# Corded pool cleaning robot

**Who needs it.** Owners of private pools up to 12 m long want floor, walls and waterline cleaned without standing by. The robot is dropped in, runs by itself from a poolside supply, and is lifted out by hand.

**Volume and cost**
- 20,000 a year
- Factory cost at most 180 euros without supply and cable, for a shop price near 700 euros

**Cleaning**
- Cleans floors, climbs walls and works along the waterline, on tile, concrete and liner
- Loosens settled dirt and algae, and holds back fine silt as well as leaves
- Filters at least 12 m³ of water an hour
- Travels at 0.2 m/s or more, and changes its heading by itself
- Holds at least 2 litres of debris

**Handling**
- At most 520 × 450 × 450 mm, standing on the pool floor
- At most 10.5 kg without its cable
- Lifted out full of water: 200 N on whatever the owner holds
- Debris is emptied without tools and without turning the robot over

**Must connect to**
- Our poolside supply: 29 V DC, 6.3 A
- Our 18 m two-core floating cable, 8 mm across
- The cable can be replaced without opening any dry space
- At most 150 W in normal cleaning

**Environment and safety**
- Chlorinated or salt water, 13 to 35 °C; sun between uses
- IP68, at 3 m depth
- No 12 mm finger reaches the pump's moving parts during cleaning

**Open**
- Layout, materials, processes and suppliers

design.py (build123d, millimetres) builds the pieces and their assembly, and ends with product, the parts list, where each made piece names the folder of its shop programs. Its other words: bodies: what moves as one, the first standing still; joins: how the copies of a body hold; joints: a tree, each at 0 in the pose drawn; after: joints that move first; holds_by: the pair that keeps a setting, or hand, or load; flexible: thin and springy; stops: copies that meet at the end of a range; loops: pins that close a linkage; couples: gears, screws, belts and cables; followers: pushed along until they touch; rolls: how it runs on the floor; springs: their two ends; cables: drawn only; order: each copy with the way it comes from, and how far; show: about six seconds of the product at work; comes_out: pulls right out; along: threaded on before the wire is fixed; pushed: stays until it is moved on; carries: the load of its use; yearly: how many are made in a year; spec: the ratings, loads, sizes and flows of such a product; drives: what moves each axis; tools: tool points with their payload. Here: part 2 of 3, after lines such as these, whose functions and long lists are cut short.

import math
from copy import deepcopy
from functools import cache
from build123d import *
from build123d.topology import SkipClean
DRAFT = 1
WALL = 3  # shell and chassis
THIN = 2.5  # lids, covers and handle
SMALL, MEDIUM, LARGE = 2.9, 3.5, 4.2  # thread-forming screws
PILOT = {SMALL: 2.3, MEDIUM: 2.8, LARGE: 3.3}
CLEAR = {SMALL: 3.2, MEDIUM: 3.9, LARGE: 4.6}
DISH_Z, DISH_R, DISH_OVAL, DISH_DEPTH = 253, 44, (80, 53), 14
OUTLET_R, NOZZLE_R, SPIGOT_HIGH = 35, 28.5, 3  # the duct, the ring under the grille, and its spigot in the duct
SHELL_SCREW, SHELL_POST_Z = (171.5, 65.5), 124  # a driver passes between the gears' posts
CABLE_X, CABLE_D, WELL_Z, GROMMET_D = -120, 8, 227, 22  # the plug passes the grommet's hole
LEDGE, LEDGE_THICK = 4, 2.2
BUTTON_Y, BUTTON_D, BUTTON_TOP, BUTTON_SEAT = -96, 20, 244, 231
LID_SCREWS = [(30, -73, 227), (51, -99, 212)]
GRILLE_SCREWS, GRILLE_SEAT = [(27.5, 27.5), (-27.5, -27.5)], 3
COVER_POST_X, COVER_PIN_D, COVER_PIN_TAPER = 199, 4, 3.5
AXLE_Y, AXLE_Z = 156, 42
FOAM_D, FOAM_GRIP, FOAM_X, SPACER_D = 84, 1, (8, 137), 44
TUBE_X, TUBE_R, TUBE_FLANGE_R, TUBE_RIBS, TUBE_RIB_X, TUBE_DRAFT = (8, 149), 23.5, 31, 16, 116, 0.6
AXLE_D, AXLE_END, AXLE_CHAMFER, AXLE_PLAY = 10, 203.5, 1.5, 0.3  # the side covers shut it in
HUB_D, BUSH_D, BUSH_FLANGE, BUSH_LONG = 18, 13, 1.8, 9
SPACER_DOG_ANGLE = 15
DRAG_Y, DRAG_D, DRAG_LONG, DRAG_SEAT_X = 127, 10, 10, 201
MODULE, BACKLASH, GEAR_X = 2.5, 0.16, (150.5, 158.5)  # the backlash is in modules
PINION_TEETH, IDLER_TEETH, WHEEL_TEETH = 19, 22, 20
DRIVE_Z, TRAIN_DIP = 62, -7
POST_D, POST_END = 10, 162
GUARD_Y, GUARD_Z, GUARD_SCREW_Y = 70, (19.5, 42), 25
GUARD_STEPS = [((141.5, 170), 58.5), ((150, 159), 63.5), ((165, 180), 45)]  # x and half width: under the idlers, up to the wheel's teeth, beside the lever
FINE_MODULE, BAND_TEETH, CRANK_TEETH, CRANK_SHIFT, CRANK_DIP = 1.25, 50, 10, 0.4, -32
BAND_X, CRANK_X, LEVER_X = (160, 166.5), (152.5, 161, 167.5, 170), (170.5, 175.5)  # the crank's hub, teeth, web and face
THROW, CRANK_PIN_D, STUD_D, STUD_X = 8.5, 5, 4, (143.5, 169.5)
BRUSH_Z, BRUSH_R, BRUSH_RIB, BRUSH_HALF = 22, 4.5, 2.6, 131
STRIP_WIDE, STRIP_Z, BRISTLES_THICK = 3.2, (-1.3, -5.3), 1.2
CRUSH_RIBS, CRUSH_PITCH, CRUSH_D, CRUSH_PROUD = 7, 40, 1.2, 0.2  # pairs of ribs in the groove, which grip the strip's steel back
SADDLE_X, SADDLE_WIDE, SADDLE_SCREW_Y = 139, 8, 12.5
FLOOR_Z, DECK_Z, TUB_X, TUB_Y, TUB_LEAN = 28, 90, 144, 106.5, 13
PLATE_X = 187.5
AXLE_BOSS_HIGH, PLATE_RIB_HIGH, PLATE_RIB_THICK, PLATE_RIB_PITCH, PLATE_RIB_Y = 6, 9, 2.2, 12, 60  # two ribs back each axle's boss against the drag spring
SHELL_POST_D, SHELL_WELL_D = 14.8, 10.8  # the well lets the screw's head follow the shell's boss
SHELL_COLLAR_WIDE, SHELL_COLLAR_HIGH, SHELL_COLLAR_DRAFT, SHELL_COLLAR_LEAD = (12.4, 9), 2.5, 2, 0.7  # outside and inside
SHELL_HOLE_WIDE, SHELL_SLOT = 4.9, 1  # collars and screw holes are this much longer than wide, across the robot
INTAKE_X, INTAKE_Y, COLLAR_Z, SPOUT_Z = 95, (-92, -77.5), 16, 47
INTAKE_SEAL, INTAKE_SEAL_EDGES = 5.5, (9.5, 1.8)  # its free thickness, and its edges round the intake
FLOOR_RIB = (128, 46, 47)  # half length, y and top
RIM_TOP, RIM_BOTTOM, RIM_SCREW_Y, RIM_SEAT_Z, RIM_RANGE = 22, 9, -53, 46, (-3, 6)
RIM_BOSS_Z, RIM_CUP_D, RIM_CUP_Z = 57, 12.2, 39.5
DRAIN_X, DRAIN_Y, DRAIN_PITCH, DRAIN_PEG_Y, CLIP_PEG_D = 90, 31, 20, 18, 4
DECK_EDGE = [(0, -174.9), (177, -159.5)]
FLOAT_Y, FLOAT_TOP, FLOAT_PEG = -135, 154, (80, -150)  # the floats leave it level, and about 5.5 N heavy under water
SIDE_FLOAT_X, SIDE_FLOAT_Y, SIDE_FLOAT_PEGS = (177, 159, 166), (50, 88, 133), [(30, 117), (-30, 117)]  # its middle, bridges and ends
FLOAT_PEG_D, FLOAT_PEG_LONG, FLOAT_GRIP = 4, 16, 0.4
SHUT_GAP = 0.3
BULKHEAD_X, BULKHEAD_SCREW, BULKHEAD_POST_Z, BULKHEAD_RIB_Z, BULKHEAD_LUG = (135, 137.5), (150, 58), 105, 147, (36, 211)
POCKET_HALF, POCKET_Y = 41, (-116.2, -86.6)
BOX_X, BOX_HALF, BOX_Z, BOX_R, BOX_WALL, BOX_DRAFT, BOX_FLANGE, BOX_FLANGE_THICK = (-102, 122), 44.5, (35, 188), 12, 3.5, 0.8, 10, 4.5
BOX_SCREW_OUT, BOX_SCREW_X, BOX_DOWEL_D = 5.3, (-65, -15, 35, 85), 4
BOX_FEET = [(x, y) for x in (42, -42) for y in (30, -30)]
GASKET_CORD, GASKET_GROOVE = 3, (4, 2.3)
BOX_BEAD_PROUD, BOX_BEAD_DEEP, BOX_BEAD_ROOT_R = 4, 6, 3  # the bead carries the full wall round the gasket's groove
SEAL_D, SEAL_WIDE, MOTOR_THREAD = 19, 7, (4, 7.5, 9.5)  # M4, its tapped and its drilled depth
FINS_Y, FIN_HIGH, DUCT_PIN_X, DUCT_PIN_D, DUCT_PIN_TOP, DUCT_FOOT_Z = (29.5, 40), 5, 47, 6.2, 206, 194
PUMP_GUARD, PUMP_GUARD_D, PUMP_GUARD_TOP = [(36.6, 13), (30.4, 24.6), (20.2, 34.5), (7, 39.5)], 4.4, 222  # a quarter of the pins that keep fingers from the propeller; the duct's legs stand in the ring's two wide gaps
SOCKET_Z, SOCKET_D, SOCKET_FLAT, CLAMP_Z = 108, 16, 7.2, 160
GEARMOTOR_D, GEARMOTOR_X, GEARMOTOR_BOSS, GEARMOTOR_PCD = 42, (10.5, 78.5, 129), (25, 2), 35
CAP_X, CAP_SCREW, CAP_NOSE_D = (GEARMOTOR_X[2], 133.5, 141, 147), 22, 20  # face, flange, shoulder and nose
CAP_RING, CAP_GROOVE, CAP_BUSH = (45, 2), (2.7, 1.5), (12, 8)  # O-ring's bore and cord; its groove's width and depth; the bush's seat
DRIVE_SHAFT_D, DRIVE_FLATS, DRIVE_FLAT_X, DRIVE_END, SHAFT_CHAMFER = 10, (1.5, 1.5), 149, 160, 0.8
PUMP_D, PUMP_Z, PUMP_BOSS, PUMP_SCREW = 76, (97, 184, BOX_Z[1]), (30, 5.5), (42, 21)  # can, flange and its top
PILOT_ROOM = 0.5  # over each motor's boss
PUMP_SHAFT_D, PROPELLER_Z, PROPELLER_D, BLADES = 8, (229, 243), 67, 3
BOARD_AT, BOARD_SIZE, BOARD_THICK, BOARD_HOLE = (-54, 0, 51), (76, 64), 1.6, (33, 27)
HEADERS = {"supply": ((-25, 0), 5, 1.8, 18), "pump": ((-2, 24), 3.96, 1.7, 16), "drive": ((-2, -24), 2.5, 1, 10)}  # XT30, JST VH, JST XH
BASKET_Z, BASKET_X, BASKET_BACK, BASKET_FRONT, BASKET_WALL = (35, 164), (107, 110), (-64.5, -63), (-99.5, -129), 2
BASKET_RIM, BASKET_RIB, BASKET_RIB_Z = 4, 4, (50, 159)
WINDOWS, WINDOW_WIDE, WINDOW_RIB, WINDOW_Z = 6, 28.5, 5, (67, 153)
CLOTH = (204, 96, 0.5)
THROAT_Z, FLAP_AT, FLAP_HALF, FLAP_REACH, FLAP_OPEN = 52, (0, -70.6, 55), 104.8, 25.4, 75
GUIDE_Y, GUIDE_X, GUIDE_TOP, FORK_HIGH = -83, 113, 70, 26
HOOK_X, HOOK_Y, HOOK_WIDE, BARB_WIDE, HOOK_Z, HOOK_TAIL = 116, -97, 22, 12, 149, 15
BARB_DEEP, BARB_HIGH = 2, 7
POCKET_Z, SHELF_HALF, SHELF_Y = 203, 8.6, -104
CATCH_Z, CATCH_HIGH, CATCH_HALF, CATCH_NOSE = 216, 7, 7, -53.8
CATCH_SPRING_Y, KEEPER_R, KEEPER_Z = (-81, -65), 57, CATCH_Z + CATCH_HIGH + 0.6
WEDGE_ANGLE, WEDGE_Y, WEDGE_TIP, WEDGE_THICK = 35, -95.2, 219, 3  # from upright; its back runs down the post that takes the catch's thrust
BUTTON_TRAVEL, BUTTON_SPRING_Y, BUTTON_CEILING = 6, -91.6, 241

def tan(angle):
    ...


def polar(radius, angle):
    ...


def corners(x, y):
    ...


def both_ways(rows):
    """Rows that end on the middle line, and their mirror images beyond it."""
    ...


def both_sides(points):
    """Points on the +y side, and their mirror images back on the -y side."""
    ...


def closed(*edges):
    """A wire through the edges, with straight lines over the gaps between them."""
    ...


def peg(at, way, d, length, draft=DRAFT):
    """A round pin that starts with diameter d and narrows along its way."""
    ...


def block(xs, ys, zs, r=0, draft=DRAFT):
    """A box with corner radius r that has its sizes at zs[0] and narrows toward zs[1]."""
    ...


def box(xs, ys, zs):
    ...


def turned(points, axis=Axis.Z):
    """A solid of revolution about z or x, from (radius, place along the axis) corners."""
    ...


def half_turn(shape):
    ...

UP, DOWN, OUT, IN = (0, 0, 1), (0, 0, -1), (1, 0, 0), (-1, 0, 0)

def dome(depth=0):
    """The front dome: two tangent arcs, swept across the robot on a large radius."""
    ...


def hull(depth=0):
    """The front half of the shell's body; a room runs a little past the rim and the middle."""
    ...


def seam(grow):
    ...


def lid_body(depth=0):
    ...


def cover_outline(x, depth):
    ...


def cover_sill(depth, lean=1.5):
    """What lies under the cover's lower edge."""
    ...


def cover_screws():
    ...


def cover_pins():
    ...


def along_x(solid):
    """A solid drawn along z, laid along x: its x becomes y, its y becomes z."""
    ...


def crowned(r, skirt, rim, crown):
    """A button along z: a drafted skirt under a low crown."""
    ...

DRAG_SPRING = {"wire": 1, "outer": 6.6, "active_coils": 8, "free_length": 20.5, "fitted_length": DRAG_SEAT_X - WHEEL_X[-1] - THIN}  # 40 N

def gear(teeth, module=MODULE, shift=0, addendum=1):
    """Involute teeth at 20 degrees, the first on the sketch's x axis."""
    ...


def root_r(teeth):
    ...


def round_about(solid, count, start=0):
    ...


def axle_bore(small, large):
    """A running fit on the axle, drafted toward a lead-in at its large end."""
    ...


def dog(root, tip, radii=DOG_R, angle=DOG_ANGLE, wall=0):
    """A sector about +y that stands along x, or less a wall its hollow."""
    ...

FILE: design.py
def make_centre_spacer():
    """A drum that floats between the halves of a roller, with a dog in each face."""
    half, web = TUBE_X[0] - BUSH_FLANGE, THIN / 2
    with BuildPart() as spacer:
        for way in (OUT, IN):
            add(peg((0, 0, 0), way, SPACER_D, half))
            add(peg((way[0] * web, 0, 0), way, SPACER_D - 4.2, half, -DRAFT), mode=Mode.SUBTRACT)
            add(peg((0, 0, 0), way, AXLE_D + 5.6, half))
        tooth = dog(web, half, (AXLE_D / 2 + 2, SPACER_D / 2 - 1), SPACER_DOG_ANGLE)
        add([tooth, half_turn(tooth)])
        add(axle_bore(-half, half), mode=Mode.SUBTRACT)
    return spacer.part


def make_axle():
    with BuildPart() as axle:
        with BuildSketch(Plane.YZ):
            Circle(AXLE_D / 2)
        extrude(amount=AXLE_END, both=True)
        chamfer(axle.edges().filter_by(GeomType.CIRCLE), AXLE_CHAMFER)
    return axle.part


def make_drag_shoe():
    """Its spring also holds the roller over to the right, so that the wheel keeps its place beside the idler."""
    with BuildPart() as shoe:
        add(peg((DRAG_LONG, 0, 0), IN, DRAG_D, DRAG_LONG, 0.6))
        chamfer(shoe.edges().filter_by(GeomType.CIRCLE).sort_by(Axis.X)[0], 0.5)
        add(peg((THIN, 0, 0), OUT, DRAG_SPRING["outer"] + 0.4, DRAG_LONG, -0.6), mode=Mode.SUBTRACT)
    return shoe.part


def bush_bore():
    r = AXLE_D / 2 + 0.2  # with room for the nylon to swell in water
    return turned([(0, -BUSH_FLANGE), (r + 0.55, -BUSH_FLANGE), (r + 0.06, 0.5 - BUSH_FLANGE), (r - 0.07, BUSH_LONG + 3), (0, BUSH_LONG + 3)], Axis.X)


def make_axle_bush():
    r, barb, end = BUSH_D / 2 - 0.08, BUSH_D / 2 + 0.4, BUSH_LONG + 0.2
    slit = block((BUSH_LONG - 6.5, BUSH_LONG + 3), (-2, 2), (0, 9), draft=-DRAFT)
    with BuildPart() as bush:
        add(turned([(0, -BUSH_FLANGE), (r + 2, -BUSH_FLANGE), (r + 2, 0), (r, 0), (r, end), (barb, end), (barb, end + 0.4), (r - 0.3, end + 1.6), (0, end + 1.6)], Axis.X))
        add([bush_bore(), slit, slit.mirror(Plane.XY)], mode=Mode.SUBTRACT)  # leaves two barbed fingers, which the axle then holds open
    return bush.part


def gear_pockets(teeth, web):
    return [peg((x, 0, 0), way, 2 * root_r(teeth) - 3.8, 8, -DRAFT) for x, way in zip(web, (IN, OUT))]


def gear_blank(teeth, web):
    """A toothed rim on a web between the two x of web."""
    with BuildPart() as blank:
        extrude(Plane.YZ.offset(GEAR_X[0]) * gear(teeth), GEAR_X[1] - GEAR_X[0], dir=OUT)
        add(gear_pockets(teeth, web), mode=Mode.SUBTRACT)
    return blank.solid()


def on_post(blank):
    """An idler's blank with its hub."""
    middle = sum(GEAR_X) / 2
    with BuildPart() as idler:
        add([blank, peg((middle, 0, 0), IN, POST_D + 5.4, middle - TUB_X - 1.2), peg((middle, 0, 0), OUT, POST_D + 5.4, POST_END - 2.3 - middle)])
        add(peg((TUB_X, 0, 0), OUT, POST_D + 0.36, 20, 0.6), mode=Mode.SUBTRACT)
    return idler.part


IDLER_WEB = [(sum(GEAR_X) + s * THIN) / 2 for s in (-1, 1)]


def make_idler():
    return on_post(gear_blank(IDLER_TEETH, IDLER_WEB))


def make_brush_idler():
    """An idler with the fine band that turns the brush's crank."""
    inner, outer = BAND_X
    with BuildPart() as blank:
        extrude(Plane.YZ.offset(inner) * gear(IDLER_TEETH), inner - GEAR_X[0], dir=IN, taper=0.5)
        extrude(Plane.YZ.offset(inner) * gear(BAND_TEETH, FINE_MODULE, -CRANK_SHIFT).rotate(Axis.Z, BAND_TURN), outer - inner, dir=OUT)
        add([*gear_pockets(IDLER_TEETH, IDLER_WEB), peg((inner + THIN, 0, 0), OUT, FINE_MODULE * BAND_TEETH - 8.5, 5, -DRAFT)], mode=Mode.SUBTRACT)
    return on_post(blank.solid())


def flatted(d, plane, length, play=0, draft=0, flats=(1, -1)):
    """A shaft's end with flats of the given depths toward the plane's y and away from it. As a bore it has play, and widens toward its start."""
    wide = d + play + 2 * length * tan(draft)
    return plane * (peg((0, 0, 0), UP, wide, length, draft) & block((-d, d), (flats[1] - wide / 2, wide / 2 - flats[0]), (0, length), draft=draft))


def make_pinion():
    face, end = GEAR_X[1], DRIVE_END + THIN
    with BuildPart() as pinion:
        add(gear_blank(PINION_TEETH, (face - THIN, face)).rotate(Axis.X, 90))
        add([peg((face, 0, 0), OUT, DRIVE_SHAFT_D + 4.4, end - face), peg((face, 0, 0), IN, DRIVE_SHAFT_D + 5.4, face - DRIVE_FLAT_X)])
        add([flatted(DRIVE_SHAFT_D, Plane.YZ.offset(DRIVE_FLAT_X), DRIVE_END - DRIVE_FLAT_X, 0.04, 0.6, DRIVE_FLATS), peg((DRIVE_END, 0, 0), OUT, 4.5, THIN, 0)], mode=Mode.SUBTRACT)
    return pinion.part


def meshed(turn, line, teeth, follower):
    """The turn of a wheel that lies along line from one that has this turn."""
    return line + 180 + (180 - (turn - line) * teeth) / follower


def gear_train():
    """(y, z, turn) of the inner idler, the outer idler and the rear wheel; the front ones are their mirror images."""
    counts = (PINION_TEETH, IDLER_TEETH, IDLER_TEETH, WHEEL_TEETH)
    first, second, third = (MODULE * (a + b) / 2 for a, b in zip(counts, counts[1:]))
    inner, wheel = Vector(0, DRIVE_Z) + Vector(polar(first, TRAIN_DIP)), Vector(AXLE_Y, AXLE_Z)
    span = wheel - inner
    rise = math.degrees(math.acos((second ** 2 + span.length ** 2 - third ** 2) / (2 * second * span.length)))
    centres, turn, train = [Vector(0, DRIVE_Z), inner, inner + span.normalized().rotate(Axis.Z, rise) * second, wheel], 90, []
    for a, b, za, zb in zip(centres, centres[1:], counts, counts[1:]):
        line = math.degrees(math.atan2(b.Y - a.Y, b.X - a.X))
        turn = meshed(turn, line, za, zb)
        train.append((b.X, b.Y, turn))
    return train


IDLERS = [(s * y, z, 90 + s * (turn - 90)) for s in (-1, 1) for y, z, turn in gear_train()[:2]]
ROLLERS = [(s * AXLE_Y, AXLE_Z, 90 + s * (gear_train()[2][2] - 90)) for s in (-1, 1)]
CRANK_AT = Vector(IDLERS[0][:2]) + Vector(polar(FINE_MODULE * (BAND_TEETH + CRANK_TEETH) / 2, CRANK_DIP))  # y and z
LEVER = CRANK_AT - Vector(0, BRUSH_Z)
LEVER_TURN = math.degrees(math.atan2(LEVER.Y, LEVER.X))  # in the middle of its swing, the crank points the same way
BAND_TURN = meshed(LEVER_TURN, CRANK_DIP + 180, CRANK_TEETH, BAND_TEETH) - IDLERS[0][2]


# ---- Vibrating brush, about its own pivot

def cross(xs, grow=0):
    half = BRUSH_RIB / 2 + grow
    return box(xs, (-9, 9), (-half, half)).fuse(box(xs, (-half, half), (-9, 9))) & peg((xs[0], 0, 0), OUT, 2 * (BRUSH_R + grow), xs[1] - xs[0], 0)


def strip_groove():
    return block((-BRUSH_HALF, BRUSH_HALF), (-STRIP_WIDE / 2, STRIP_WIDE / 2), STRIP_Z[::-1], draft=0.6)


def crush_rib():
    """It runs out into the groove's wall at the mouth, which leads the strip in."""
    (floor, mouth), r = STRIP_Z, CRUSH_D / 2
    return turned([(0, floor), (r, floor), (r - (floor - mouth - 1) * tan(0.6), mouth + 1), (r - 2 * CRUSH_PROUD, mouth), (0, mouth)])


def make_brush():
    """Only the right saddle locates it; the left end is free to grow."""
    left, right = SADDLE_X - SADDLE_WIDE / 2 - 2, SADDLE_X - SADDLE_WIDE / 2 - 0.3
    collars = [(x, x + 3) for x in (SADDLE_X + SADDLE_WIDE / 2 + 0.3, LEVER_X[0] - 3)]
    with BuildPart() as brush:
        add(cross((-SADDLE_X - SADDLE_WIDE / 2 - 2, LEVER_X[1])))
        add(block((-left, right), (-STRIP_WIDE / 2 - 2.2, STRIP_WIDE / 2 + 2.2), (0, STRIP_Z[1])))
        add([box(xs, (-6.5, 6.5), (-BRUSH_RIB / 2, BRUSH_RIB / 2)) for xs in collars])
        add(peg((LEVER_X[1], 0, 0), OUT, CLIP_PEG_D, 4, 0))  # a clip on this peg holds the lever against the shoulder
        add(strip_groove(), mode=Mode.SUBTRACT)
        with GridLocations(CRUSH_PITCH, STRIP_WIDE + CRUSH_D - 2 * CRUSH_PROUD, CRUSH_RIBS, 2):
            add(crush_rib())
    return brush.part


def make_brush_strip():  # its bristles are cut 1.5 longer and bend on the floor; they are drawn as one leaf
    with BuildPart() as strip:
        add(box((-BRUSH_HALF, BRUSH_HALF), (-STRIP_WIDE / 2, STRIP_WIDE / 2), STRIP_Z))
        add(box((-BRUSH_HALF, BRUSH_HALF), (-BRISTLES_THICK / 2, BRISTLES_THICK / 2), (STRIP_Z[1], 0.1 - BRUSH_Z)))
    return strip.part


def make_brush_crank():
    hub, teeth, web, face = CRANK_X
    with BuildPart() as crank:
        with BuildSketch(Plane.YZ.offset(web)):
            Circle(THROW)
            with Locations((THROW, 0)):
                Circle(CRANK_PIN_D / 2 + 1)
        extrude(amount=face - web)
        extrude(Plane.YZ.offset(teeth) * gear(CRANK_TEETH, FINE_MODULE, CRANK_SHIFT, 0.8), web - teeth, dir=OUT)
        add([peg((teeth, 0, 0), IN, STUD_D + 4.4, teeth - hub, 0.6), peg((face, THROW, 0), OUT, CRANK_PIN_D, LEVER_X[1] + 0.5 - face, 0.6)])
        add(peg((face, 0, 0), IN, STUD_D + 0.2, face - hub, -0.5), mode=Mode.SUBTRACT)
    return crank.part


def make_brush_lever():
    inner, outer = LEVER_X
    middle, wide = polar(LEVER.length, LEVER_TURN), CRANK_PIN_D + 0.25
    with BuildPart() as lever:
        with BuildSketch(Plane.YZ.offset(inner)):
            Circle(BRUSH_R + 2.5)
            with Locations(polar((LEVER.length + THROW) / 2, LEVER_TURN)):
                SlotCenterToCenter(LEVER.length + THROW + 1, wide + 5, rotation=LEVER_TURN)
        extrude(amount=outer - inner, taper=0.6)
        with BuildSketch(Plane.YZ.offset(inner)):
            with Locations(middle):
                SlotCenterToCenter(2 * THROW + 1, wide, rotation=LEVER_TURN)
        extrude(amount=outer - inner, taper=0.6, mode=Mode.SUBTRACT)
        add(cross(LEVER_X, 0.04), mode=Mode.SUBTRACT)
    return lever.part


def saddle_bow(r, top):
    return closed(Edge.make_three_point_arc((-5, -r, 0), (-5, 0, -r), (-5, r, 0)), Edge.make_line((-5, r + 0.2, top), (-5, -r - 0.2, top)))


BRUSH_SADDLE, CORD_CLAMP = (BRUSH_R + 0.25, FLOOR_Z - BRUSH_Z), (CABLE_D / 2, CABLE_D / 2 - 1)  # the bow's radius, and its feet over its centre


def saddle(r, top):
    with BuildPart() as bow:
        extrude(Face(saddle_bow(r + THIN, top)), 10, dir=OUT)
        add(box((-5, 5), (-SADDLE_SCREW_Y - 4.5, SADDLE_SCREW_Y + 4.5), (top - THIN, top)))
        extrude(Face(saddle_bow(r, top)), 10, dir=OUT, mode=Mode.SUBTRACT)
        add(block((-SADDLE_WIDE / 2, SADDLE_WIDE / 2), (-SADDLE_SCREW_Y - 4, SADDLE_SCREW_Y + 4), (top, -10), 2), mode=Mode.INTERSECT)
        add([peg((0, s * SADDLE_SCREW_Y, top), DOWN, CLEAR[MEDIUM] + 0.1, THIN) for s in (1, -1)], mode=Mode.SUBTRACT)
    return bow.part


def make_brush_saddle():
    return saddle(*BRUSH_SADDLE)


def make_cord_clamp():  # it squeezes the cable's jacket by 1 mm against the motor box
    return saddle(*CORD_CLAMP)


# ---- Chassis

def flared(xs, backs, fronts, zs, r, less=0):
    """A tub between two levels: half length, back and front at each, less a wall."""
    def rim(x, back, front, z):
        wire = Wire.make_rect(2 * (x - less), back - front - 2 * less)
        return wire.fillet_2d(r - less, wire.vertices()).translate((0, (back + front) / 2, z))
    return Solid.make_loft([rim(*row) for row in zip(xs, backs, fronts, zs)], ruled=True)


def chassis_tub(less, zs):
    ys = [TUB_Y + (z - FLOOR_Z) * tan(TUB_LEAN) for z in zs]
    return flared([TUB_X + (z - FLOOR_Z) * tan(DRAFT) for z in zs], ys, [-y for y in ys], zs, 4.5, less)


def intake(grow, zs, draft=DRAFT):
    return block((-INTAKE_X - grow, INTAKE_X + grow), (INTAKE_Y[0] - grow, INTAKE_Y[1] + grow), zs, 2 + grow, draft)


def drain_pegs():
    return [(DRAIN_X + k * DRAIN_PITCH, DRAIN_PEG_Y) for k in (-1, 0, 1)]


def guard_screws():
    return [(SADDLE_X, s * GUARD_Y + t * GUARD_SCREW_Y) for s in (-1, 1) for t in (-1, 1)]


def shell_collar():
    """The duct's pins centre the shell. Four oblong collars clock it by its bosses, and leave the two mouldings room to shrink unequally."""
    outside, inside = SHELL_COLLAR_WIDE
    with BuildPart() as collar:
        with BuildSketch():
            SlotCenterToCenter(SHELL_SLOT, outside)
        extrude(amount=SHELL_COLLAR_HIGH, taper=SHELL_COLLAR_DRAFT)
        with BuildSketch(Plane.XY.offset(SHELL_COLLAR_HIGH)):
            SlotCenterToCenter(SHELL_SLOT, inside + 2 * SHELL_COLLAR_HIGH * tan(SHELL_COLLAR_DRAFT))
        extrude(amount=-SHELL_COLLAR_HIGH, taper=SHELL_COLLAR_DRAFT, mode=Mode.SUBTRACT)
        chamfer(collar.faces().sort_by(Axis.Z)[-1].inner_wires()[0].edges(), SHELL_COLLAR_LEAD)
    return collar.solid()


def make_chassis():
    floor, deck = FLOOR_Z + WALL, DECK_Z + WALL
    both = lambda solids: solids + [half_turn(solid) for solid in solids]
    with BuildPart() as chassis:
        with BuildSketch(Plane.XY.offset(DECK_Z)):
            with BuildLine():
                ThreePointArc(*both_ways(DECK_EDGE[::-1]))
                for s in (1, -1):
                    ThreePointArc((s * DECK_EDGE[1][0], DECK_EDGE[1][1]), (s * 178.5, -125), (s * 175.5, -82))
                    ThreePointArc((s * 175.5, -82), (s * 184, -42), (s * (PLATE_X - 1), 0))
                mirror(about=Plane.XZ)
            make_face()
        extrude(amount=WALL)
        add(chassis_tub(0, (FLOOR_Z, DECK_Z)))
        add(chassis_tub(WALL, (floor, deck)), mode=Mode.SUBTRACT)
        add(both([peg((TUB_X - 1.5, y, z), OUT, POST_D + 0.1, POST_END - TUB_X + 1.5, 0.5) for y, z, _ in IDLERS]))
        add(peg((TUB_X - 1.5, CRANK_AT.X, CRANK_AT.Y), OUT, STUD_D + 5.4, CRANK_X[0] - 0.3 - TUB_X + 1.5))
        add(both([intake(2, (FLOOR_Z, COLLAR_Z)), intake(2, (floor, SPOUT_Z), 0.6),
                  block((-FLOOR_RIB[0], FLOOR_RIB[0]), (FLOOR_RIB[1] - 1.3, FLOOR_RIB[1] + 1.3), (floor, FLOOR_RIB[2]), draft=0.6),
                  peg((0, RIM_SCREW_Y, floor), UP, RIM_CUP_D + 4.8, RIM_SEAT_Z + THIN - floor), peg((0, RIM_SCREW_Y, RIM_SEAT_Z), UP, 10.4, RIM_BOSS_Z - RIM_SEAT_Z),
                  *(peg((x, y, FLOOR_Z), DOWN, CLIP_PEG_D, 5, 0.5) for x, y in drain_pegs()),
                  *(peg((SADDLE_X, s * SADDLE_SCREW_Y, floor), UP, 2 * MEDIUM + 0.4, 11) for s in (1, -1)),
                  block((SADDLE_X - 3, SADDLE_X + 3), (-1.2, 1.2), (FLOOR_Z, BRUSH_Z + BRUSH_R + 0.25)),
                  *(peg((s * FLOAT_PEG[0], FLOAT_PEG[1], deck), UP, FLOAT_PEG_D, FLOAT_PEG_LONG) for s in (1, -1)),
                  *(block((s * 59, s * 61.2), (BASKET_BACK[0] + 0.7, BASKET_BACK[0] + 12), (floor, floor + 14), draft=2) for s in (1, -1)),
                  *(block((s * (BASKET_X[0] + 0.3), s * (GUIDE_X + 4)), (GUIDE_Y + t * 1.45, GUIDE_Y + t * 4.05), (floor, floor + FORK_HIGH), draft=0.8) for s in (1, -1) for t in (1, -1))]))
        add(both([intake(0, (SPOUT_Z, COLLAR_Z), 0.6),
                  peg((0, RIM_SCREW_Y, FLOOR_Z), UP, RIM_CUP_D + 0.4, RIM_SEAT_Z - FLOOR_Z, 0.6), peg((0, RIM_SCREW_Y, RIM_SEAT_Z), UP, 5, RIM_BOSS_Z - RIM_SEAT_Z, 0),
                  *(block((x - 8, x + 8), (DRAIN_Y - 6, DRAIN_Y + 6), (floor, FLOOR_Z), 3) for x, _ in drain_pegs()),
                  *(peg((SADDLE_X, s * SADDLE_SCREW_Y, FLOOR_Z), UP, PILOT[MEDIUM] + 0.1, 12, 0.5) for s in (1, -1)),
                  *(peg((POST_END, y, z), IN, PILOT[LARGE] + 0.15, POST_END - TUB_X, 0.5) for y, z, _ in IDLERS)]), mode=Mode.SUBTRACT)
        add([peg((*at, floor), UP, 2 * MEDIUM + 0.4, 11) for at in guard_screws()] + [peg((*at, deck), UP, 2 * MEDIUM + 0.8, BULKHEAD_POST_Z - deck) for at in corners(*BULKHEAD_SCREW)])
        add([*(peg((*at, FLOOR_Z), UP, PILOT[MEDIUM] + 0.1, 12, 0.5) for at in guard_screws()),
             *(peg((*at, BULKHEAD_POST_Z), DOWN, PILOT[MEDIUM] + 0.1, BULKHEAD_POST_Z - deck, 0.5) for at in corners(*BULKHEAD_SCREW))], mode=Mode.SUBTRACT)
        add([peg((*at, deck), UP, SHELL_POST_D, SHELL_POST_Z - deck) for at in corners(*SHELL_SCREW)])
        add([shell_collar().translate((*at, SHELL_POST_Z)) for at in corners(*SHELL_SCREW)])
        add([peg((*at, DECK_Z), UP, SHELL_WELL_D, SHELL_POST_Z - deck) for at in corners(*SHELL_SCREW)], mode=Mode.SUBTRACT)
        with BuildSketch(Plane.XY.offset(SHELL_POST_Z)):
            with Locations(*corners(*SHELL_SCREW)):
                SlotCenterToCenter(SHELL_SLOT, SHELL_HOLE_WIDE)
        extrude(amount=-WALL, taper=DRAFT, mode=Mode.SUBTRACT)
        add([peg((*at, floor), DOWN, CLEAR[LARGE] + 0.1, WALL) for at in BOX_FEET], mode=Mode.SUBTRACT)
        add([nose_hole(), peg((STUD_X[0], CRANK_AT.X, CRANK_AT.Y), OUT, STUD_D - 0.08, 10, 0)], mode=Mode.SUBTRACT)
    return chassis.part


def nose_hole():
    """It centres the drive cap, and with it the pinion between the idlers' posts."""
    return peg((TUB_X - 4, 0, DRIVE_Z), OUT, CAP_NOSE_D + 0.05, 8, -0.6)


def make_side_plate():
    face = PLATE_X + WALL
    with BuildPart() as plate:
        add(Solid.make_loft([cover_outline(PLATE_X, 5), cover_outline(face, 5.1)], ruled=True))
        add(cover_sill(THIN + 1), mode=Mode.SUBTRACT)
        add([peg((PLATE_X, y, z), IN, 18.5, PLATE_X - POST_END + 2) for y, z, _ in IDLERS])
        add([peg((face, s * DRAG_Y, AXLE_Z), OUT, DRAG_D + 5, DRAG_SEAT_X + THIN - face) for s in (1, -1)])
        for start, end, high in ((PLATE_RIB_Y, DRAG_Y, PLATE_RIB_HIGH), (DRAG_Y, AXLE_Y, AXLE_BOSS_HIGH)):
            with BuildSketch(Plane.YZ.offset(face)):
                with Locations((0, AXLE_Z)), GridLocations(start + end, PLATE_RIB_PITCH, 2, 2):
                    Rectangle(end - start, PLATE_RIB_THICK)
            extrude(amount=high, taper=DRAFT)
        add([peg((face, y, z), OUT, AXLE_D + 5.5, AXLE_BOSS_HIGH) for y, z, _ in ROLLERS] + [peg((face, y, z), OUT, 2 * SMALL + 0.6, COVER_POST_X - face) for y, z in cover_screws()])
        add([step for y, z in cover_pins() for step in (peg((face, y, z), OUT, COVER_PIN_D + 1.4, COVER_POST_X - face), peg((COVER_POST_X, y, z), OUT, COVER_PIN_D, 5, COVER_PIN_TAPER))])
        add([hole for y, z, _ in IDLERS for hole in (peg((face, y, z), IN, 13.4, face - POST_END - WALL), peg((POST_END + WALL, y, z), IN, CLEAR[LARGE] + 0.1, WALL))], mode=Mode.SUBTRACT)
        add([peg((POST_END, y, z), IN, POST_D - 0.1, 2, -5) for y, z, _ in IDLERS], mode=Mode.SUBTRACT)
        add([peg((PLATE_X, s * DRAG_Y, AXLE_Z), OUT, DRAG_D + 0.5, DRAG_SEAT_X - PLATE_X, 0.6) for s in (1, -1)], mode=Mode.SUBTRACT)
        add([hole for y, z, _ in ROLLERS for hole in (peg((PLATE_X, y, z), OUT, AXLE_D + 0.1, 12, 0), peg((PLATE_X, y, z), OUT, AXLE_D + 1.3, 1, 45))], mode=Mode.SUBTRACT)
        add([peg((COVER_POST_X, y, z), IN, PILOT[SMALL] + 0.1, 12, 0.5) for y, z in cover_screws()], mode=Mode.SUBTRACT)
    return plate.part


def make_gear_guard():
    """A tray under a pair of idlers, which keeps fingers and gravel out of the meshes from the pinion to the wheel."""
    (low, high), ((_, outer), half) = GUARD_Z, GUARD_STEPS[-1]
    screws = [(SADDLE_X, s * GUARD_SCREW_Y) for s in (1, -1)]
    with BuildPart() as guard:
        with BuildSketch(Plane.XY.offset(low)):
            for (start, end), wide in GUARD_STEPS:
                with Locations(((start + end) / 2, 0)):
                    RectangleRounded(end - start, 2 * wide, 1)
            with Locations(*((x + 5, y) for x, y in screws)):
                SlotOverall(23, 13)
        extrude(amount=THIN)
        add(block((outer - 2.3, outer - 0.1), (1.2 - half, half - 1.2), (low + THIN, high)))
        add([peg((*at, low + THIN), UP, 11.5, FLOOR_Z - low - THIN) for at in screws])
        add([hole for at in screws for hole in (peg((*at, low), UP, 7.4, FLOOR_Z - THIN - low), peg((*at, low), UP, CLEAR[MEDIUM] + 0.2, FLOOR_Z - low))], mode=Mode.SUBTRACT)
    return guard.part

def bulkhead_outline():
    """The front half of the shell's room at the bulkhead, with a tongue that reaches through the ledge up to the lid."""
    sheet = Plane.YZ.offset(BULKHEAD_X[1]) * Face(Wire.make_rect(200, 200)).translate((-100, DECK_Z + WALL + 100, 0))
    ledge = (sheet & seam(5)) - dome(THIN + LEDGE_THICK + SHUT_GAP)
    tongue = sheet & seam(-LEDGE - 1) & dome(THIN + 2 * SHUT_GAP) & box((0, 200), (-133, 0), (0, 300))
    return ((sheet & hull(WALL + SHUT_GAP)) - ledge + tongue).faces().sort_by(SortBy.AREA)[-1]


def bulkhead_holes():
    return [peg((BULKHEAD_SCREW[0], s * BULKHEAD_SCREW[1], BULKHEAD_POST_Z - 0.5), UP, CLEAR[MEDIUM], THIN + 1, -DRAFT) for s in (1, -1)]


def make_bulkhead():
    (inner, outer), (x, y), deck = BULKHEAD_X, BULKHEAD_SCREW, DECK_Z + WALL
    fin = lambda ys, zs, end: along_x(block(ys, zs, (outer, end), draft=0.5))
    grow = (x - outer) * tan(0.5)
    with BuildPart() as bulkhead:
        half = bulkhead_outline()
        extrude([half, half.mirror(Plane.XZ)], outer - inner, dir=IN)
        add([fin((-125, 125), (deck, deck + THIN), x - 4.5), fin((-135, 135), (BULKHEAD_RIB_Z - 1, BULKHEAD_RIB_Z + 1), outer + 9)])
        add([peg((outer, *at), OUT, FLOAT_PEG_D, FLOAT_PEG_LONG) for at in SIDE_FLOAT_PEGS])
        for s in (1, -1):  # an ear between two cheeks stands over each of the deck's posts
            add([fin((s * y - 6.5, s * y + 6.5), (BULKHEAD_POST_Z - grow, BULKHEAD_POST_Z + THIN + grow), x + 5),
                 *(fin((s * y + t * 4.6, s * y + t * 6.8), (deck + 1, BULKHEAD_POST_Z + THIN + 4), x + 5.5) for t in (1, -1))])
        add(bulkhead_holes(), mode=Mode.SUBTRACT)
    return bulkhead.part


def make_intake_rim():
    with BuildPart() as rim:
        add(intake(4.5, (RIM_TOP, RIM_BOTTOM), 0.6))
        add(block((-8, 8), (INTAKE_Y[1], RIM_SCREW_Y + 8), (RIM_TOP, RIM_TOP - WALL), 3))
        add(peg((0, RIM_SCREW_Y, RIM_TOP), UP, RIM_CUP_D, RIM_CUP_Z - RIM_TOP, 0.6))  # holds the spring, and guides the rim in line with it
        add(peg((0, RIM_SCREW_Y, RIM_TOP), UP, 8.4, RIM_CUP_Z - RIM_TOP, -0.6), mode=Mode.SUBTRACT)
        add([intake(2.35, (RIM_TOP, RIM_BOTTOM), 0.6), peg((0, RIM_SCREW_Y, RIM_TOP), DOWN, 4.6, WALL)], mode=Mode.SUBTRACT)
    return rim.part


def make_intake_seal():  # the basket squeezes it by 1.5 mm, with about 10 N
    with BuildPart() as seal:
        with BuildSketch():
            for grow, mode in zip(INTAKE_SEAL_EDGES, (Mode.ADD, Mode.SUBTRACT)):
                RectangleRounded(2 * (INTAKE_X + grow), INTAKE_Y[1] - INTAKE_Y[0] + 2 * grow, 2 + grow, mode=mode)
        extrude(amount=INTAKE_SEAL)
    return seal.part


DRAIN_FLAP, DRAIN_HOLE_D = (64, 31, 1.5), 3.5
DRAIN_FLAP_Y = DRAIN_PEG_Y - 6 + DRAIN_FLAP[1] / 2
DRAIN_HOLES = [(x - DRAIN_X, y - DRAIN_FLAP_Y) for x, y in drain_pegs()]


def make_drain_flap():
    with BuildPart() as flap:
        with BuildSketch():
            RectangleRounded(*DRAIN_FLAP[:2], 3)
            with Locations(*DRAIN_HOLES):
                Circle(DRAIN_HOLE_D / 2, mode=Mode.SUBTRACT)
        extrude(amount=DRAIN_FLAP[2])
    return flap.part


def make_trim_float():
    """It fills the nose under the dome, which holds it down on its pegs."""
    deck, half = DECK_Z + WALL, BULKHEAD_X[0] - SHUT_GAP
    with BuildPart() as trim:
        add(block((-half, half), (-190, FLOAT_Y), (deck, FLOAT_TOP), 4))
        add(dome(WALL + SHUT_GAP), mode=Mode.INTERSECT)
        add([peg((s * FLOAT_PEG[0], FLOAT_PEG[1], deck), UP, FLOAT_PEG_D - FLOAT_GRIP, FLOAT_PEG_LONG + 1) for s in (1, -1)], mode=Mode.SUBTRACT)
    return trim.part


def make_side_float():
    """It bears the weight of the drive. It sits on two pegs between the right bulkhead's foot and rib, and bridges the deck's posts; the shell shuts it in."""
    (middle_x, bridge_x, end_x), (middle, start, end), back = SIDE_FLOAT_X, SIDE_FLOAT_Y, BULKHEAD_X[1]
    low, top = DECK_Z + WALL + THIN + SHUT_GAP, BULKHEAD_RIB_Z - 1 - SHUT_GAP
    with BuildPart() as side:
        add([along_x(block(ys, (low, top), (back, x), 5)) for ys, x in (((-middle, middle), middle_x), ((start, end), end_x), ((-end, -start), end_x))])
        fillet([edge for face in side.faces().filter_by(Axis.X) if face.center().X > back + 1 for edge in face.edges()], 3)
        add(along_x(block((-start - 10, start + 10), (SHELL_POST_Z + 4, top - 1), (back, bridge_x), 3)))
        add([peg((back, y, z), OUT, FLOAT_PEG_D - FLOAT_GRIP, FLOAT_PEG_LONG + 1) for y, z in SIDE_FLOAT_PEGS], mode=Mode.SUBTRACT)
    return side.part


# ---- Motor box

COVER_Z = BOX_Z[1] + BOX_WALL  # the top of the cover's plate
CORNER_SCREW = polar(BOX_R + BOX_SCREW_OUT, 20)
BOX_SCREWS = both_sides([(x, BOX_HALF + BOX_SCREW_OUT) for x in BOX_SCREW_X] + [(x + s * (CORNER_SCREW[0] - BOX_R), BOX_HALF - BOX_R + CORNER_SCREW[1]) for x, s in zip(BOX_X, (-1, 1))])
BOX_DOWELS = both_sides([(0, BOX_HALF + BOX_SCREW_OUT)])
GEARMOTOR_SCREWS = [polar(GEARMOTOR_PCD / 2, 90 * k) for k in range(4)]  # y and z, about the shaft
PUMP_PILOT, DRIVE_PILOT = ((d, high + PILOT_ROOM) for d, high in (PUMP_BOSS, GEARMOTOR_BOSS))
SOCKET_PLANE = Plane((BOX_X[0] + (BOX_Z[1] - SOCKET_Z) * tan(BOX_DRAFT), 0, SOCKET_Z), x_dir=(-tan(BOX_DRAFT), 0, 1), z_dir=(-1, 0, -tan(BOX_DRAFT)))
CLAMP_X = CABLE_X + CABLE_D / 2 - 0.5


def box_rim(grow, zs, draft=BOX_DRAFT):
    return block((BOX_X[0] - grow, BOX_X[1] + grow), (-BOX_HALF - grow, BOX_HALF + grow), zs, BOX_R + grow, draft)


def board_screws():
    return [(BOARD_AT[0] + x, y) for x, y in corners(*BOARD_HOLE)]


def box_side_holes():
    """On +x the gearmotor's way in and the cap's screw holes; on -x the socket's keyed hole and the clamp's screw holes."""
    right = [peg((BOX_X[1] - 8, 0, DRIVE_Z), OUT, GEARMOTOR_D + 1, 20, -0.6), *(peg((CAP_X[0], y, DRIVE_Z + z), IN, PILOT[MEDIUM] + 0.1, 10, 0.5) for y, z in corners(CAP_SCREW, CAP_SCREW))]
    socket = peg((BOX_X[0] + 6, 0, SOCKET_Z), IN, SOCKET_D + 0.2, 8, -DRAFT) & along_x(block((-12, 12), (SOCKET_Z - 12, SOCKET_Z + SOCKET_FLAT + 0.3), (BOX_X[0] - 2, BOX_X[0] + 6)))
    return right, [socket, *(peg((CLAMP_X, s * SADDLE_SCREW_Y, CLAMP_Z), OUT, PILOT[MEDIUM] + 0.15, 14.5, 0.5) for s in (1, -1))]


def gasket_groove():
    (wide, deep), top = GASKET_GROOVE, BOX_Z[1]
    return box_rim(wide / 2, (top, top - deep), 2) - box_rim(-wide / 2, (top, top - deep), -2)


def make_motor_box():
    low, top = BOX_Z
    floor, (left, right) = low + BOX_WALL, (BOX_X[0] + 2, BOX_X[1] - 4)
    gusset = Solid.make_loft([Plane.YZ.offset(x) * Wire.make_rect(thick, high) for x, thick, high in ((left, 2.8, 30), (CLAMP_X, 2.2, 6))], ruled=True)
    tie = along_x(block((GEARMOTOR_D / 2 + 2, CAP_SCREW * math.sqrt(2)), (-1.3, 1.3), (right, CAP_X[0])))
    with BuildPart() as tub:
        add([box_rim(0, (top, low)), box_rim(BOX_FLANGE, (top, top - BOX_FLANGE_THICK)), box_rim(BOX_BEAD_PROUD, (top, top - BOX_BEAD_DEEP))])
        fillet(tub.faces().filter_by(Axis.Z).sort_by(Axis.Z)[1].inner_wires()[0].edges(), BOX_BEAD_ROOT_R)
        add([peg((CAP_X[0], 0, DRIVE_Z), IN, GEARMOTOR_D + 9.4, CAP_X[0] - right, -DRAFT), *(rib.translate((0, 0, DRIVE_Z)) for rib in round_about(tie, 4, 45)),
             *(peg((CAP_X[0], y, DRIVE_Z + z), IN, 2 * MEDIUM + 0.2, CAP_X[0] - right, -DRAFT) for y, z in corners(CAP_SCREW, CAP_SCREW))])
        add([along_x(block((-SADDLE_SCREW_Y, SADDLE_SCREW_Y), (CLAMP_Z - 1.4, CLAMP_Z + 1.4), (left, CLAMP_X), draft=0.6)),
             *(part for s in (1, -1) for part in (peg((CLAMP_X, s * SADDLE_SCREW_Y, CLAMP_Z), OUT, 2 * MEDIUM + 0.2, left - CLAMP_X, -DRAFT), gusset.translate((0, s * SADDLE_SCREW_Y, CLAMP_Z))))])
        add([box_rim(-BOX_WALL, (top, floor)), gasket_groove()], mode=Mode.SUBTRACT)
        add([peg((*at, top - 3), DOWN, 2 * MEDIUM, 11, 0.6) for at in BOX_SCREWS] + [peg((*at, top), UP, BOX_DOWEL_D, 3, 3) for at in BOX_DOWELS])
        add([peg((*at, way_z), way, 2 * LARGE + 0.6, high) for at in BOX_FEET for way_z, way, high in ((low, DOWN, low - FLOOR_Z - WALL), (floor, UP, 9))])
        add([peg((*at, floor), UP, 2 * SMALL + 0.6, BOARD_AT[2] - floor) for at in board_screws()])
        add([*(peg((*at, top), DOWN, PILOT[MEDIUM] + 0.1, 12, 0.5) for at in BOX_SCREWS),
             *(peg((*at, FLOOR_Z + WALL), UP, PILOT[LARGE] + 0.15, 14, 0.5) for at in BOX_FEET),
             *(peg((*at, BOARD_AT[2]), DOWN, PILOT[SMALL] + 0.1, BOARD_AT[2] - floor, 0.5) for at in board_screws()),
             *(hole for side in box_side_holes() for hole in side)], mode=Mode.SUBTRACT)
    return tub.part


def seal_seat(pilot, hole, end):
    """A motor's pilot, its seal's seat and its shaft's hole, all bored in line from the face at z = 0."""
    (d, deep), r = pilot, SEAL_D / 2
    return turned([(0, 0), (d / 2 + 0.5, 0), (d / 2, 0.5), (d / 2, deep), (r + 0.5, deep), (r, deep + 0.5), (r, deep + SEAL_WIDE), (hole / 2, deep + SEAL_WIDE), (hole / 2, end), (0, end)])


def cover_casting():
    """The box's cover, without the holes that are machined."""
    low, (d, deep) = BOX_Z[1], PUMP_PILOT
    step, top = low + deep + WALL, low + deep + SEAL_WIDE + WALL
    with BuildPart() as cover:
        add(box_rim(BOX_FLANGE, (low, COVER_Z), 3))
        add([peg((0, 0, COVER_Z), UP, d + 7, step - COVER_Z, 3), peg((0, 0, step), UP, SEAL_D + 7, top - step, 2)])
        add([peg((*at, COVER_Z), UP, 9, MOTOR_THREAD[2], 2) for at in corners(*PUMP_SCREW)])
        add([block((BOX_X[0] + 6, BOX_X[1] - 6), (s * y - 1.4, s * y + 1.4), (COVER_Z, COVER_Z + FIN_HIGH), 1, 3) for y in FINS_Y for s in (1, -1)])
        pin = turned([(0, COVER_Z), (DUCT_PIN_D / 2, COVER_Z), (DUCT_PIN_D / 2 - 0.3, DUCT_PIN_TOP - 3), (1.5, DUCT_PIN_TOP), (0, DUCT_PIN_TOP)])
        add([pin.translate((s * DUCT_PIN_X, 0, 0)) for s in (1, -1)])  # they centre the duct on the propeller
        plate = max(cover.faces().filter_by(Axis.Z).filter_by_position(Axis.Z, COVER_Z - 0.01, COVER_Z + 0.01), key=lambda face: face.area)
        fillet([edge for wire in plate.inner_wires() for edge in wire.edges()], 0.8)
        add([peg((*place, COVER_Z), UP, PUMP_GUARD_D, PUMP_GUARD_TOP - COVER_Z) for quarter in PUMP_GUARD for place in corners(*quarter)])
        add([peg((*at, low), UP, CLEAR[MEDIUM] + 0.4, BOX_WALL, 3) for at in BOX_SCREWS], mode=Mode.SUBTRACT)
    return cover.part


def make_box_cover():
    low, (d, tapped, drilled) = BOX_Z[1], MOTOR_THREAD
    thread = turned([(0, 0), (d / 2, 0), (d / 2, tapped), (1.65, tapped), (1.65, drilled), (0, drilled + 1.65 * tan(20))])
    with BuildPart() as cover:
        add(cover_casting())
        add([seal_seat(PUMP_PILOT, PUMP_SHAFT_D + 2, 20).translate((0, 0, low)), *(thread.translate((*at, low)) for at in corners(*PUMP_SCREW)),
             *(peg((*at, low), UP, BOX_DOWEL_D + 0.2, BOX_WALL, 0) for at in BOX_DOWELS)], mode=Mode.SUBTRACT)
    return cover.part


def cap_casting():
    """The drive cap about its shaft, without the holes and the groove that are machined."""
    face, flange, shoulder, nose = CAP_X
    half = CAP_SCREW + 6
    with BuildPart() as cap:
        add(along_x(block((-half, half), (-half, half), (face, flange), 6, 3)))
        add([peg((flange, 0, 0), OUT, SEAL_D + 6, shoulder - flange, 2), peg((shoulder, 0, 0), OUT, CAP_NOSE_D, nose - shoulder, 1.5)])
        fillet(cap.edges().filter_by(GeomType.CIRCLE).filter_by(lambda edge: abs(edge.radius - SEAL_D / 2 - 3) < 0.01), 0.8)
        chamfer(cap.edges().filter_by(GeomType.CIRCLE).sort_by(Axis.X)[-1], 0.7)
        add([*(peg((face, *at), OUT, CLEAR[MEDIUM] + 0.5, flange - face, 3) for at in corners(CAP_SCREW, CAP_SCREW)),
             *(peg((face, *at), OUT, MOTOR_THREAD[0] + 0.9, flange - face, 3) for at in GEARMOTOR_SCREWS)], mode=Mode.SUBTRACT)
    return cap.part


def make_drive_cap():
    face, (wide, deep), r = CAP_X[0], CAP_GROOVE, CAP_RING[0] / 2
    with BuildPart() as cap:
        add(cap_casting())
        add([along_x(seal_seat(DRIVE_PILOT, CAP_BUSH[0], 20).translate((0, 0, face))), turned([(r, face), (r + wide, face), (r + wide, face + deep), (r, face + deep)], Axis.X)], mode=Mode.SUBTRACT)
    return cap.part


def header_pins(name):
    return [s * HEADERS[name][1] / 2 for s in (1, -1)]


def make_control_board():  # it is lacquered against damp; only its laminate and headers are drawn here
    with BuildPart() as board:
        with BuildSketch():
            Rectangle(*BOARD_SIZE)
            with Locations(*corners(*BOARD_HOLE)):
                Circle(CLEAR[SMALL] / 2, mode=Mode.SUBTRACT)
            for name, ((x, y), _, hole, _) in HEADERS.items():
                with Locations(*((x + pin, y) for pin in header_pins(name))):
                    Circle(hole / 2, mode=Mode.SUBTRACT)
        extrude(amount=BOARD_THICK)
    return board.part


BLADE = ((5.5, 4.6, 5.5, 2.8), (35, 19, 5.5, 1.8))  # radius, half chord, half rise and thickness at root and tip: 20 m3/h and a jet of 17 N
BLADE_Z = PROPELLER_Z[1] - 5.5


def make_propeller():
    low, top = PROPELLER_Z
    sections = [Wire.make_polygon([(x, s * chord, BLADE_Z - s * rise + t * thick / 2) for s, t in ((-1, -1), (1, -1), (1, 1), (-1, 1))]) for x, chord, rise, thick in BLADE]
    with BuildPart() as propeller:
        add([Solid.make_loft(sections, ruled=True).rotate(Axis.Z, 360 * k / BLADES) for k in range(BLADES)])
        add(peg((0, 0, low), UP, PROPELLER_D, 20, 0).rotate(Axis.Z, 180), mode=Mode.INTERSECT)
        add(peg((0, 0, low), UP, PUMP_SHAFT_D + 6.4, top + THIN - low, 0.5).rotate(Axis.Z, 180))
        add([flatted(PUMP_SHAFT_D, Plane.XY.offset(low), top - low, 0.04, 0.6), peg((0, 0, top), UP, 4.5, THIN, 0)], mode=Mode.SUBTRACT)
    return propeller.part


DUCT_THROAT_Z, DUCT_LEGS = PROPELLER_Z[0] + 2, [(s * DUCT_PIN_X, 0, DUCT_FOOT_Z) for s in (1, -1)]


def duct_mouth(grow=0):
    """The water's way through the duct, and the room under it."""
    top, lip, r = DISH_Z - WALL, KEEPER_Z, OUTLET_R + grow
    return turned([(0, top), (r, top), (r + 0.2, DUCT_THROAT_Z), (r + 2, DUCT_THROAT_Z - 2.5 + grow), (KEEPER_R - 4 + 2 * grow, lip), (KEEPER_R - 3, DUCT_FOOT_Z), (0, DUCT_FOOT_Z)])


def duct_leg_holes():
    return [peg(at, UP, DUCT_PIN_D + 0.05, 38, 0.5) for at in DUCT_LEGS]


def make_outlet_duct():
    top, lip, r = DISH_Z - WALL, KEEPER_Z, OUTLET_R + THIN
    with BuildPart() as duct:
        add(turned([(0, top), (r, top), (r + 0.2, DUCT_THROAT_Z + 1.5), (r + 1.2, DUCT_THROAT_Z), (KEEPER_R - 4, lip + 2.6), (KEEPER_R, lip + 0.8), (KEEPER_R, lip), (0, lip)]))
        add([peg((*at, top), DOWN, 2 * SMALL, top - DUCT_THROAT_Z + 3, -DRAFT) for at in GRILLE_SCREWS])
        add(duct_mouth(), mode=Mode.SUBTRACT)
        add([peg(at, UP, DUCT_PIN_D + 3.8, DUCT_THROAT_Z - DUCT_FOOT_Z, -0.6) & duct_mouth() for at in DUCT_LEGS])  # they slide onto the pins of the motor box's cover
        add([peg((*at, top), DOWN, PILOT[SMALL] + 0.1, 16, 0.5) for at in GRILLE_SCREWS] + duct_leg_holes(), mode=Mode.SUBTRACT)
    return duct.part


# ---- Cassettes, each drawn where the front one sits

def basket_at(pair, z):
    return pair[0] + (pair[1] - pair[0]) * (z - BASKET_Z[0]) / (BASKET_Z[1] - BASKET_Z[0])


def basket_body(less, zs):
    return flared(*([basket_at(pair, z) for z in zs] for pair in (BASKET_X, BASKET_BACK, BASKET_FRONT)), zs, 5, less)


def basket_rim(grow, zs, draft=DRAFT):
    return block((-BASKET_X[1] - grow, BASKET_X[1] + grow), (BASKET_FRONT[1] - grow, BASKET_BACK[1] + grow), zs, 5 + grow, draft)


BASKET_WALLS = ((BASKET_BACK, -1), (BASKET_FRONT, 1))


def basket_wall(pair, side):
    """The inner face of the basket's back (side -1) or front (side 1) wall, at the windows' middle; its z points into the basket."""
    z, slope = sum(WINDOW_Z) / 2, Vector(0, pair[1] - pair[0], BASKET_Z[1] - BASKET_Z[0])
    return Plane((0, basket_at(pair, z) + side * BASKET_WALL, z), x_dir=OUT, z_dir=slope.cross(Vector(OUT)) * side)


def cloth_places():
    """The cloths lie in the mould, and end flush with the inside of the walls."""
    return [basket_wall(*wall).offset(-CLOTH[2]).location for wall in BASKET_WALLS]


def basket_windows(pair, side):
    wall = basket_wall(pair, side)
    high = WINDOW_Z[1] - WINDOW_Z[0]
    frames = [wall.offset(-CLOTH[2]) * Face(Wire.make_rect(WINDOW_WIDE, high)).translate(((k - (WINDOWS - 1) / 2) * (WINDOW_WIDE + WINDOW_RIB), 0, 0)) for k in range(WINDOWS)]
    return [Solid.extrude(frame.fillet_2d(3, frame.vertices()), (0, -side * 6, 0)) for frame in frames]


def basket_ribs(pair, side):
    """They stiffen the bars between the windows against the pump's suction."""
    def rim(out, less):
        low, high = BASKET_RIB_Z[0] + 8 * less, BASKET_RIB_Z[1] - less
        return Wire.make_polygon([(s * (1.1 - less), basket_at(pair, z) - side * out, z) for s, z in ((-1, low), (1, low), (1, high), (-1, high))])
    rib = Solid.make_loft([rim(-0.5, 0), rim(BASKET_RIB, 0.15)], ruled=True)
    return [rib.translate(((k - WINDOWS / 2) * (WINDOW_WIDE + WINDOW_RIB), 0, 0)) for k in range(WINDOWS + 1)]


def basket_pin_hole():
    return peg((BASKET_X[0] - 3, *FLAP_AT[1:]), OUT, 3.3, 8, 0)


def make_filter_basket():
    low, top = BASKET_Z
    tongue = along_x(block((GUIDE_Y - 1.25, GUIDE_Y + 1.25), (low + 1, GUIDE_TOP), (BASKET_X[0] - 0.5, GUIDE_X)))  # runs in the chassis's fork
    ledge = along_x(block((HOOK_Y - 8, HOOK_Y + 8), (HOOK_Z + 0.1, HOOK_Z + 0.1 + THIN), (BASKET_X[1] - 1.5, HOOK_X - 0.3)))  # rests on the hook
    cloth = make_filter_cloth()
    with BuildPart() as basket:
        add([basket_body(0, BASKET_Z), basket_rim(0.8, (top, top - BASKET_RIM))])
        add(basket_body(BASKET_WALL, (low + BASKET_WALL, top)), mode=Mode.SUBTRACT)
        add([intake(4.3, (low, THROAT_Z), 0.6), tongue, ledge, tongue.mirror(Plane.YZ), ledge.mirror(Plane.YZ), *(rib for wall in BASKET_WALLS for rib in basket_ribs(*wall))])
        add([intake(2.35, (low, THROAT_Z), 0.6), intake(2.9, (low, low + 1), 35)], mode=Mode.SUBTRACT)
        add([place * cloth for place in cloth_places()], mode=Mode.SUBTRACT)
        add([*(window for wall in BASKET_WALLS for window in basket_windows(*wall)), basket_pin_hole(), basket_pin_hole().mirror(Plane.YZ)], mode=Mode.SUBTRACT)
    return basket.part


def make_filter_cloth():
    with BuildPart() as cloth:
        with BuildSketch():
            RectangleRounded(*CLOTH[:2], 3)
        extrude(amount=CLOTH[2])
    return cloth.part


def flap_pin_holes():
    return [peg((s * (FLAP_HALF - 8), 0, 0), (s, 0, 0), 2.94, 9, 0) for s in (1, -1)]


def make_intake_flap():
    low = THROAT_Z - FLAP_AT[2]
    with BuildPart() as flap:
        add(block((-FLAP_HALF, FLAP_HALF), (-FLAP_REACH, 2.6), (low, low + 2), 2))
        add([block((s * (FLAP_HALF - 9.8), s * (FLAP_HALF - 0.1)), (-2.8, 2.5), (low, 2.8)) for s in (1, -1)])
        add([block((s * 60, s * 62), (-9, -3), (low, 5.2)) for s in (1, -1)])  # these meet the basket's back wall
        add(flap_pin_holes(), mode=Mode.SUBTRACT)
    return flap.part


def hook_window(s):
    """The hole over a hook's barb, through which the mould forms it; it lies outside the basket."""
    return block((s * (HOOK_X - 3.1), s * (HOOK_X + 0.4)), (HOOK_Y - BARB_WIDE / 2 - 0.6, HOOK_Y + BARB_WIDE / 2 + 0.6), (BASKET_Z[1] + THIN, HOOK_Z), draft=0.5)


def tower(less):
    """The steps that carry the lid and its catch, and the shelf under the button, less a wall."""
    return [block((less - 62, 62 - less), (-119.4 + less, -60.5 - less), (BASKET_Z[1], POCKET_Z - less), 6 - less),
            block((less - 44, 44 - less), (-87 + less, -61.5 - less), (POCKET_Z - 2 * THIN, CATCH_Z - less), 4 - less),
            block((less - SHELF_HALF, SHELF_HALF - less), (SHELF_Y + less, -78), (POCKET_Z - 2 * THIN, CATCH_Z - less), 4 - less)]


def catch_post(less):
    """It stands between the catch's rails, seats both springs and backs the button's wedge."""
    return block((less - 3.55, 3.55 - less), (WEDGE_Y + 0.2 + less, CATCH_SPRING_Y[0] - less), (CATCH_Z - 2 * less, CATCH_Z + CATCH_HIGH - less), draft=0.5)


def pocket_wall():
    """It rises from the tower to the lid, round the finger window; the catch passes through its back."""
    (front, back), high = POCKET_Y, POCKET_Z + 42
    with BuildPart() as wall, SkipClean():
        add(block((-POCKET_HALF - 2.2, POCKET_HALF + 2.2), (front - 2.2, back + 2.2), (POCKET_Z, high), 3.2, 0.5))
        add([block((-POCKET_HALF, POCKET_HALF), POCKET_Y, (POCKET_Z, high), 1, -0.5), block((-9, 9), (back - 2, back + 4), (POCKET_Z, high), draft=-0.5)], mode=Mode.SUBTRACT)
        add(lid_body(THIN + SHUT_GAP), mode=Mode.INTERSECT)
    return wall.solid()


def make_cassette_top():
    low, x = BASKET_Z[1], HOOK_X
    with BuildPart() as top:
        add([basket_rim(3.2, (low, low + THIN)), basket_rim(3.2, (low, low - BASKET_RIM)), *tower(0), pocket_wall(), catch_post(0)])
        add([basket_rim(1, (low, low - BASKET_RIM), -4), *tower(THIN), catch_post(1.8)], mode=Mode.SUBTRACT)  # the lip holds the basket's rim all round
        add(block((-2, 2), (WEDGE_Y - 3.6, WEDGE_Y + 0.2), (CATCH_Z, CATCH_Z - THIN)), mode=Mode.SUBTRACT)  # the wedge's slot, which also lets the air out
        add(peg((0, BUTTON_SPRING_Y, CATCH_Z + CATCH_HIGH), UP, 4.6, 4, 3))
        for s in (1, -1):
            add(block((s * (BASKET_X[1] + 2), s * (x + 2.2)), (HOOK_Y - HOOK_WIDE / 2, HOOK_Y + HOOK_WIDE / 2), (low, low + THIN)))
            add(block((s * x, s * (x + 2.2)), (HOOK_Y - HOOK_WIDE / 2, HOOK_Y + HOOK_WIDE / 2), (low, HOOK_Z - HOOK_TAIL), draft=0.5))
            add(Solid.extrude(Face(Wire.make_polygon([(s * u, HOOK_Y - BARB_WIDE / 2, z) for u, z in ((x + 1, HOOK_Z), (x - BARB_DEEP, HOOK_Z), (x - BARB_DEEP, HOOK_Z - 1), (x + 1, HOOK_Z - BARB_HIGH))])), (0, BARB_WIDE, 0)))
            add(hook_window(s), mode=Mode.SUBTRACT)
            add(block((s * (CATCH_HALF + 0.25), s * (CATCH_HALF + 2.3)), (-85, -63), (CATCH_Z, CATCH_Z + CATCH_HIGH - 1)))
        for (u, y, z), foot in zip(LID_SCREWS, (CATCH_Z, POCKET_Z)):
            add([peg((s * u, y, foot), UP, 12, z - foot) for s in (1, -1)])
            add([hole for s in (1, -1) for hole in (peg((s * u, y, foot - THIN), UP, 7.8, z - foot), peg((s * u, y, z), DOWN, CLEAR[MEDIUM] + 0.1, THIN))], mode=Mode.SUBTRACT)
    return top.part


CATCH_TRAVEL = round(BUTTON_TRAVEL * tan(WEDGE_ANGLE), 1)
CATCH_TAIL = WEDGE_Y - 5.4


def wedge(top, play=0):
    """The button's wedge from its tip up to a height, or with play its groove in the catch."""
    def rim(z):
        rise = z - WEDGE_TIP
        half, back, front = WEDGE_THICK / 2 + play + rise * tan(0.6), WEDGE_Y + 2 * play + rise * tan(0.6), WEDGE_Y - 1 - play / 10 - rise * tan(WEDGE_ANGLE)
        return Wire.make_polygon([(x, y, z) for x, y in ((-half, front), (half, front), (half, back), (-half, back))])
    return Solid.make_loft([rim(WEDGE_TIP), rim(top)], ruled=True)


def catch_tunnel():
    """It passes the wedge's tip, and the air from the slot."""
    return [block((-1.9, 1.9), (CATCH_TAIL - 1, WEDGE_Y + 1), (CATCH_Z, CATCH_Z + 2), draft=2), block((-1.8, 1.8), (WEDGE_Y - 1.1, WEDGE_Y + 1), (CATCH_Z, WEDGE_TIP))]


def make_lid_catch():
    low, top = CATCH_Z, CATCH_Z + CATCH_HIGH
    with BuildPart() as catch:
        add([block((s * 3.8, s * CATCH_HALF), (CATCH_TAIL, CATCH_NOSE), (low, top), draft=0.6) for s in (1, -1)])
        add([block((-5, 5), ys, (low, top), draft=0.6) for ys in ((CATCH_SPRING_Y[1], CATCH_SPRING_Y[1] + 2.8), (CATCH_TAIL, WEDGE_Y + 0.2))])
        add([wedge(top, 0.25), *catch_tunnel()], mode=Mode.SUBTRACT)
        with BuildSketch(Plane.YZ):  # the nose's lead-in
            Polygon((CATCH_NOSE - 3.5, low), (CATCH_NOSE, low), (CATCH_NOSE, low + 5), align=None)
        extrude(amount=CATCH_HALF, both=True, mode=Mode.SUBTRACT)
    return catch.part


def make_lid_button():
    flange = BUTTON_SEAT - 2
    with BuildPart() as button:
        add(crowned(BUTTON_D / 2, BUTTON_SEAT, BUTTON_TOP - 1.3, BUTTON_TOP))
        add(peg((0, 0, flange), UP, BUTTON_D + 3, 2))
        add(peg((0, 0, flange), UP, BUTTON_D - 4, BUTTON_CEILING - flange, 0.6), mode=Mode.SUBTRACT)
        add([wedge(flange).translate((0, -BUTTON_Y, 0)), block((-WEDGE_THICK / 2 - 0.3, WEDGE_THICK / 2 + 0.3), (1.5 - BUTTON_D / 2, WEDGE_Y + 0.3 - BUTTON_Y), (BUTTON_CEILING, flange), draft=0.6)])
    return button.part
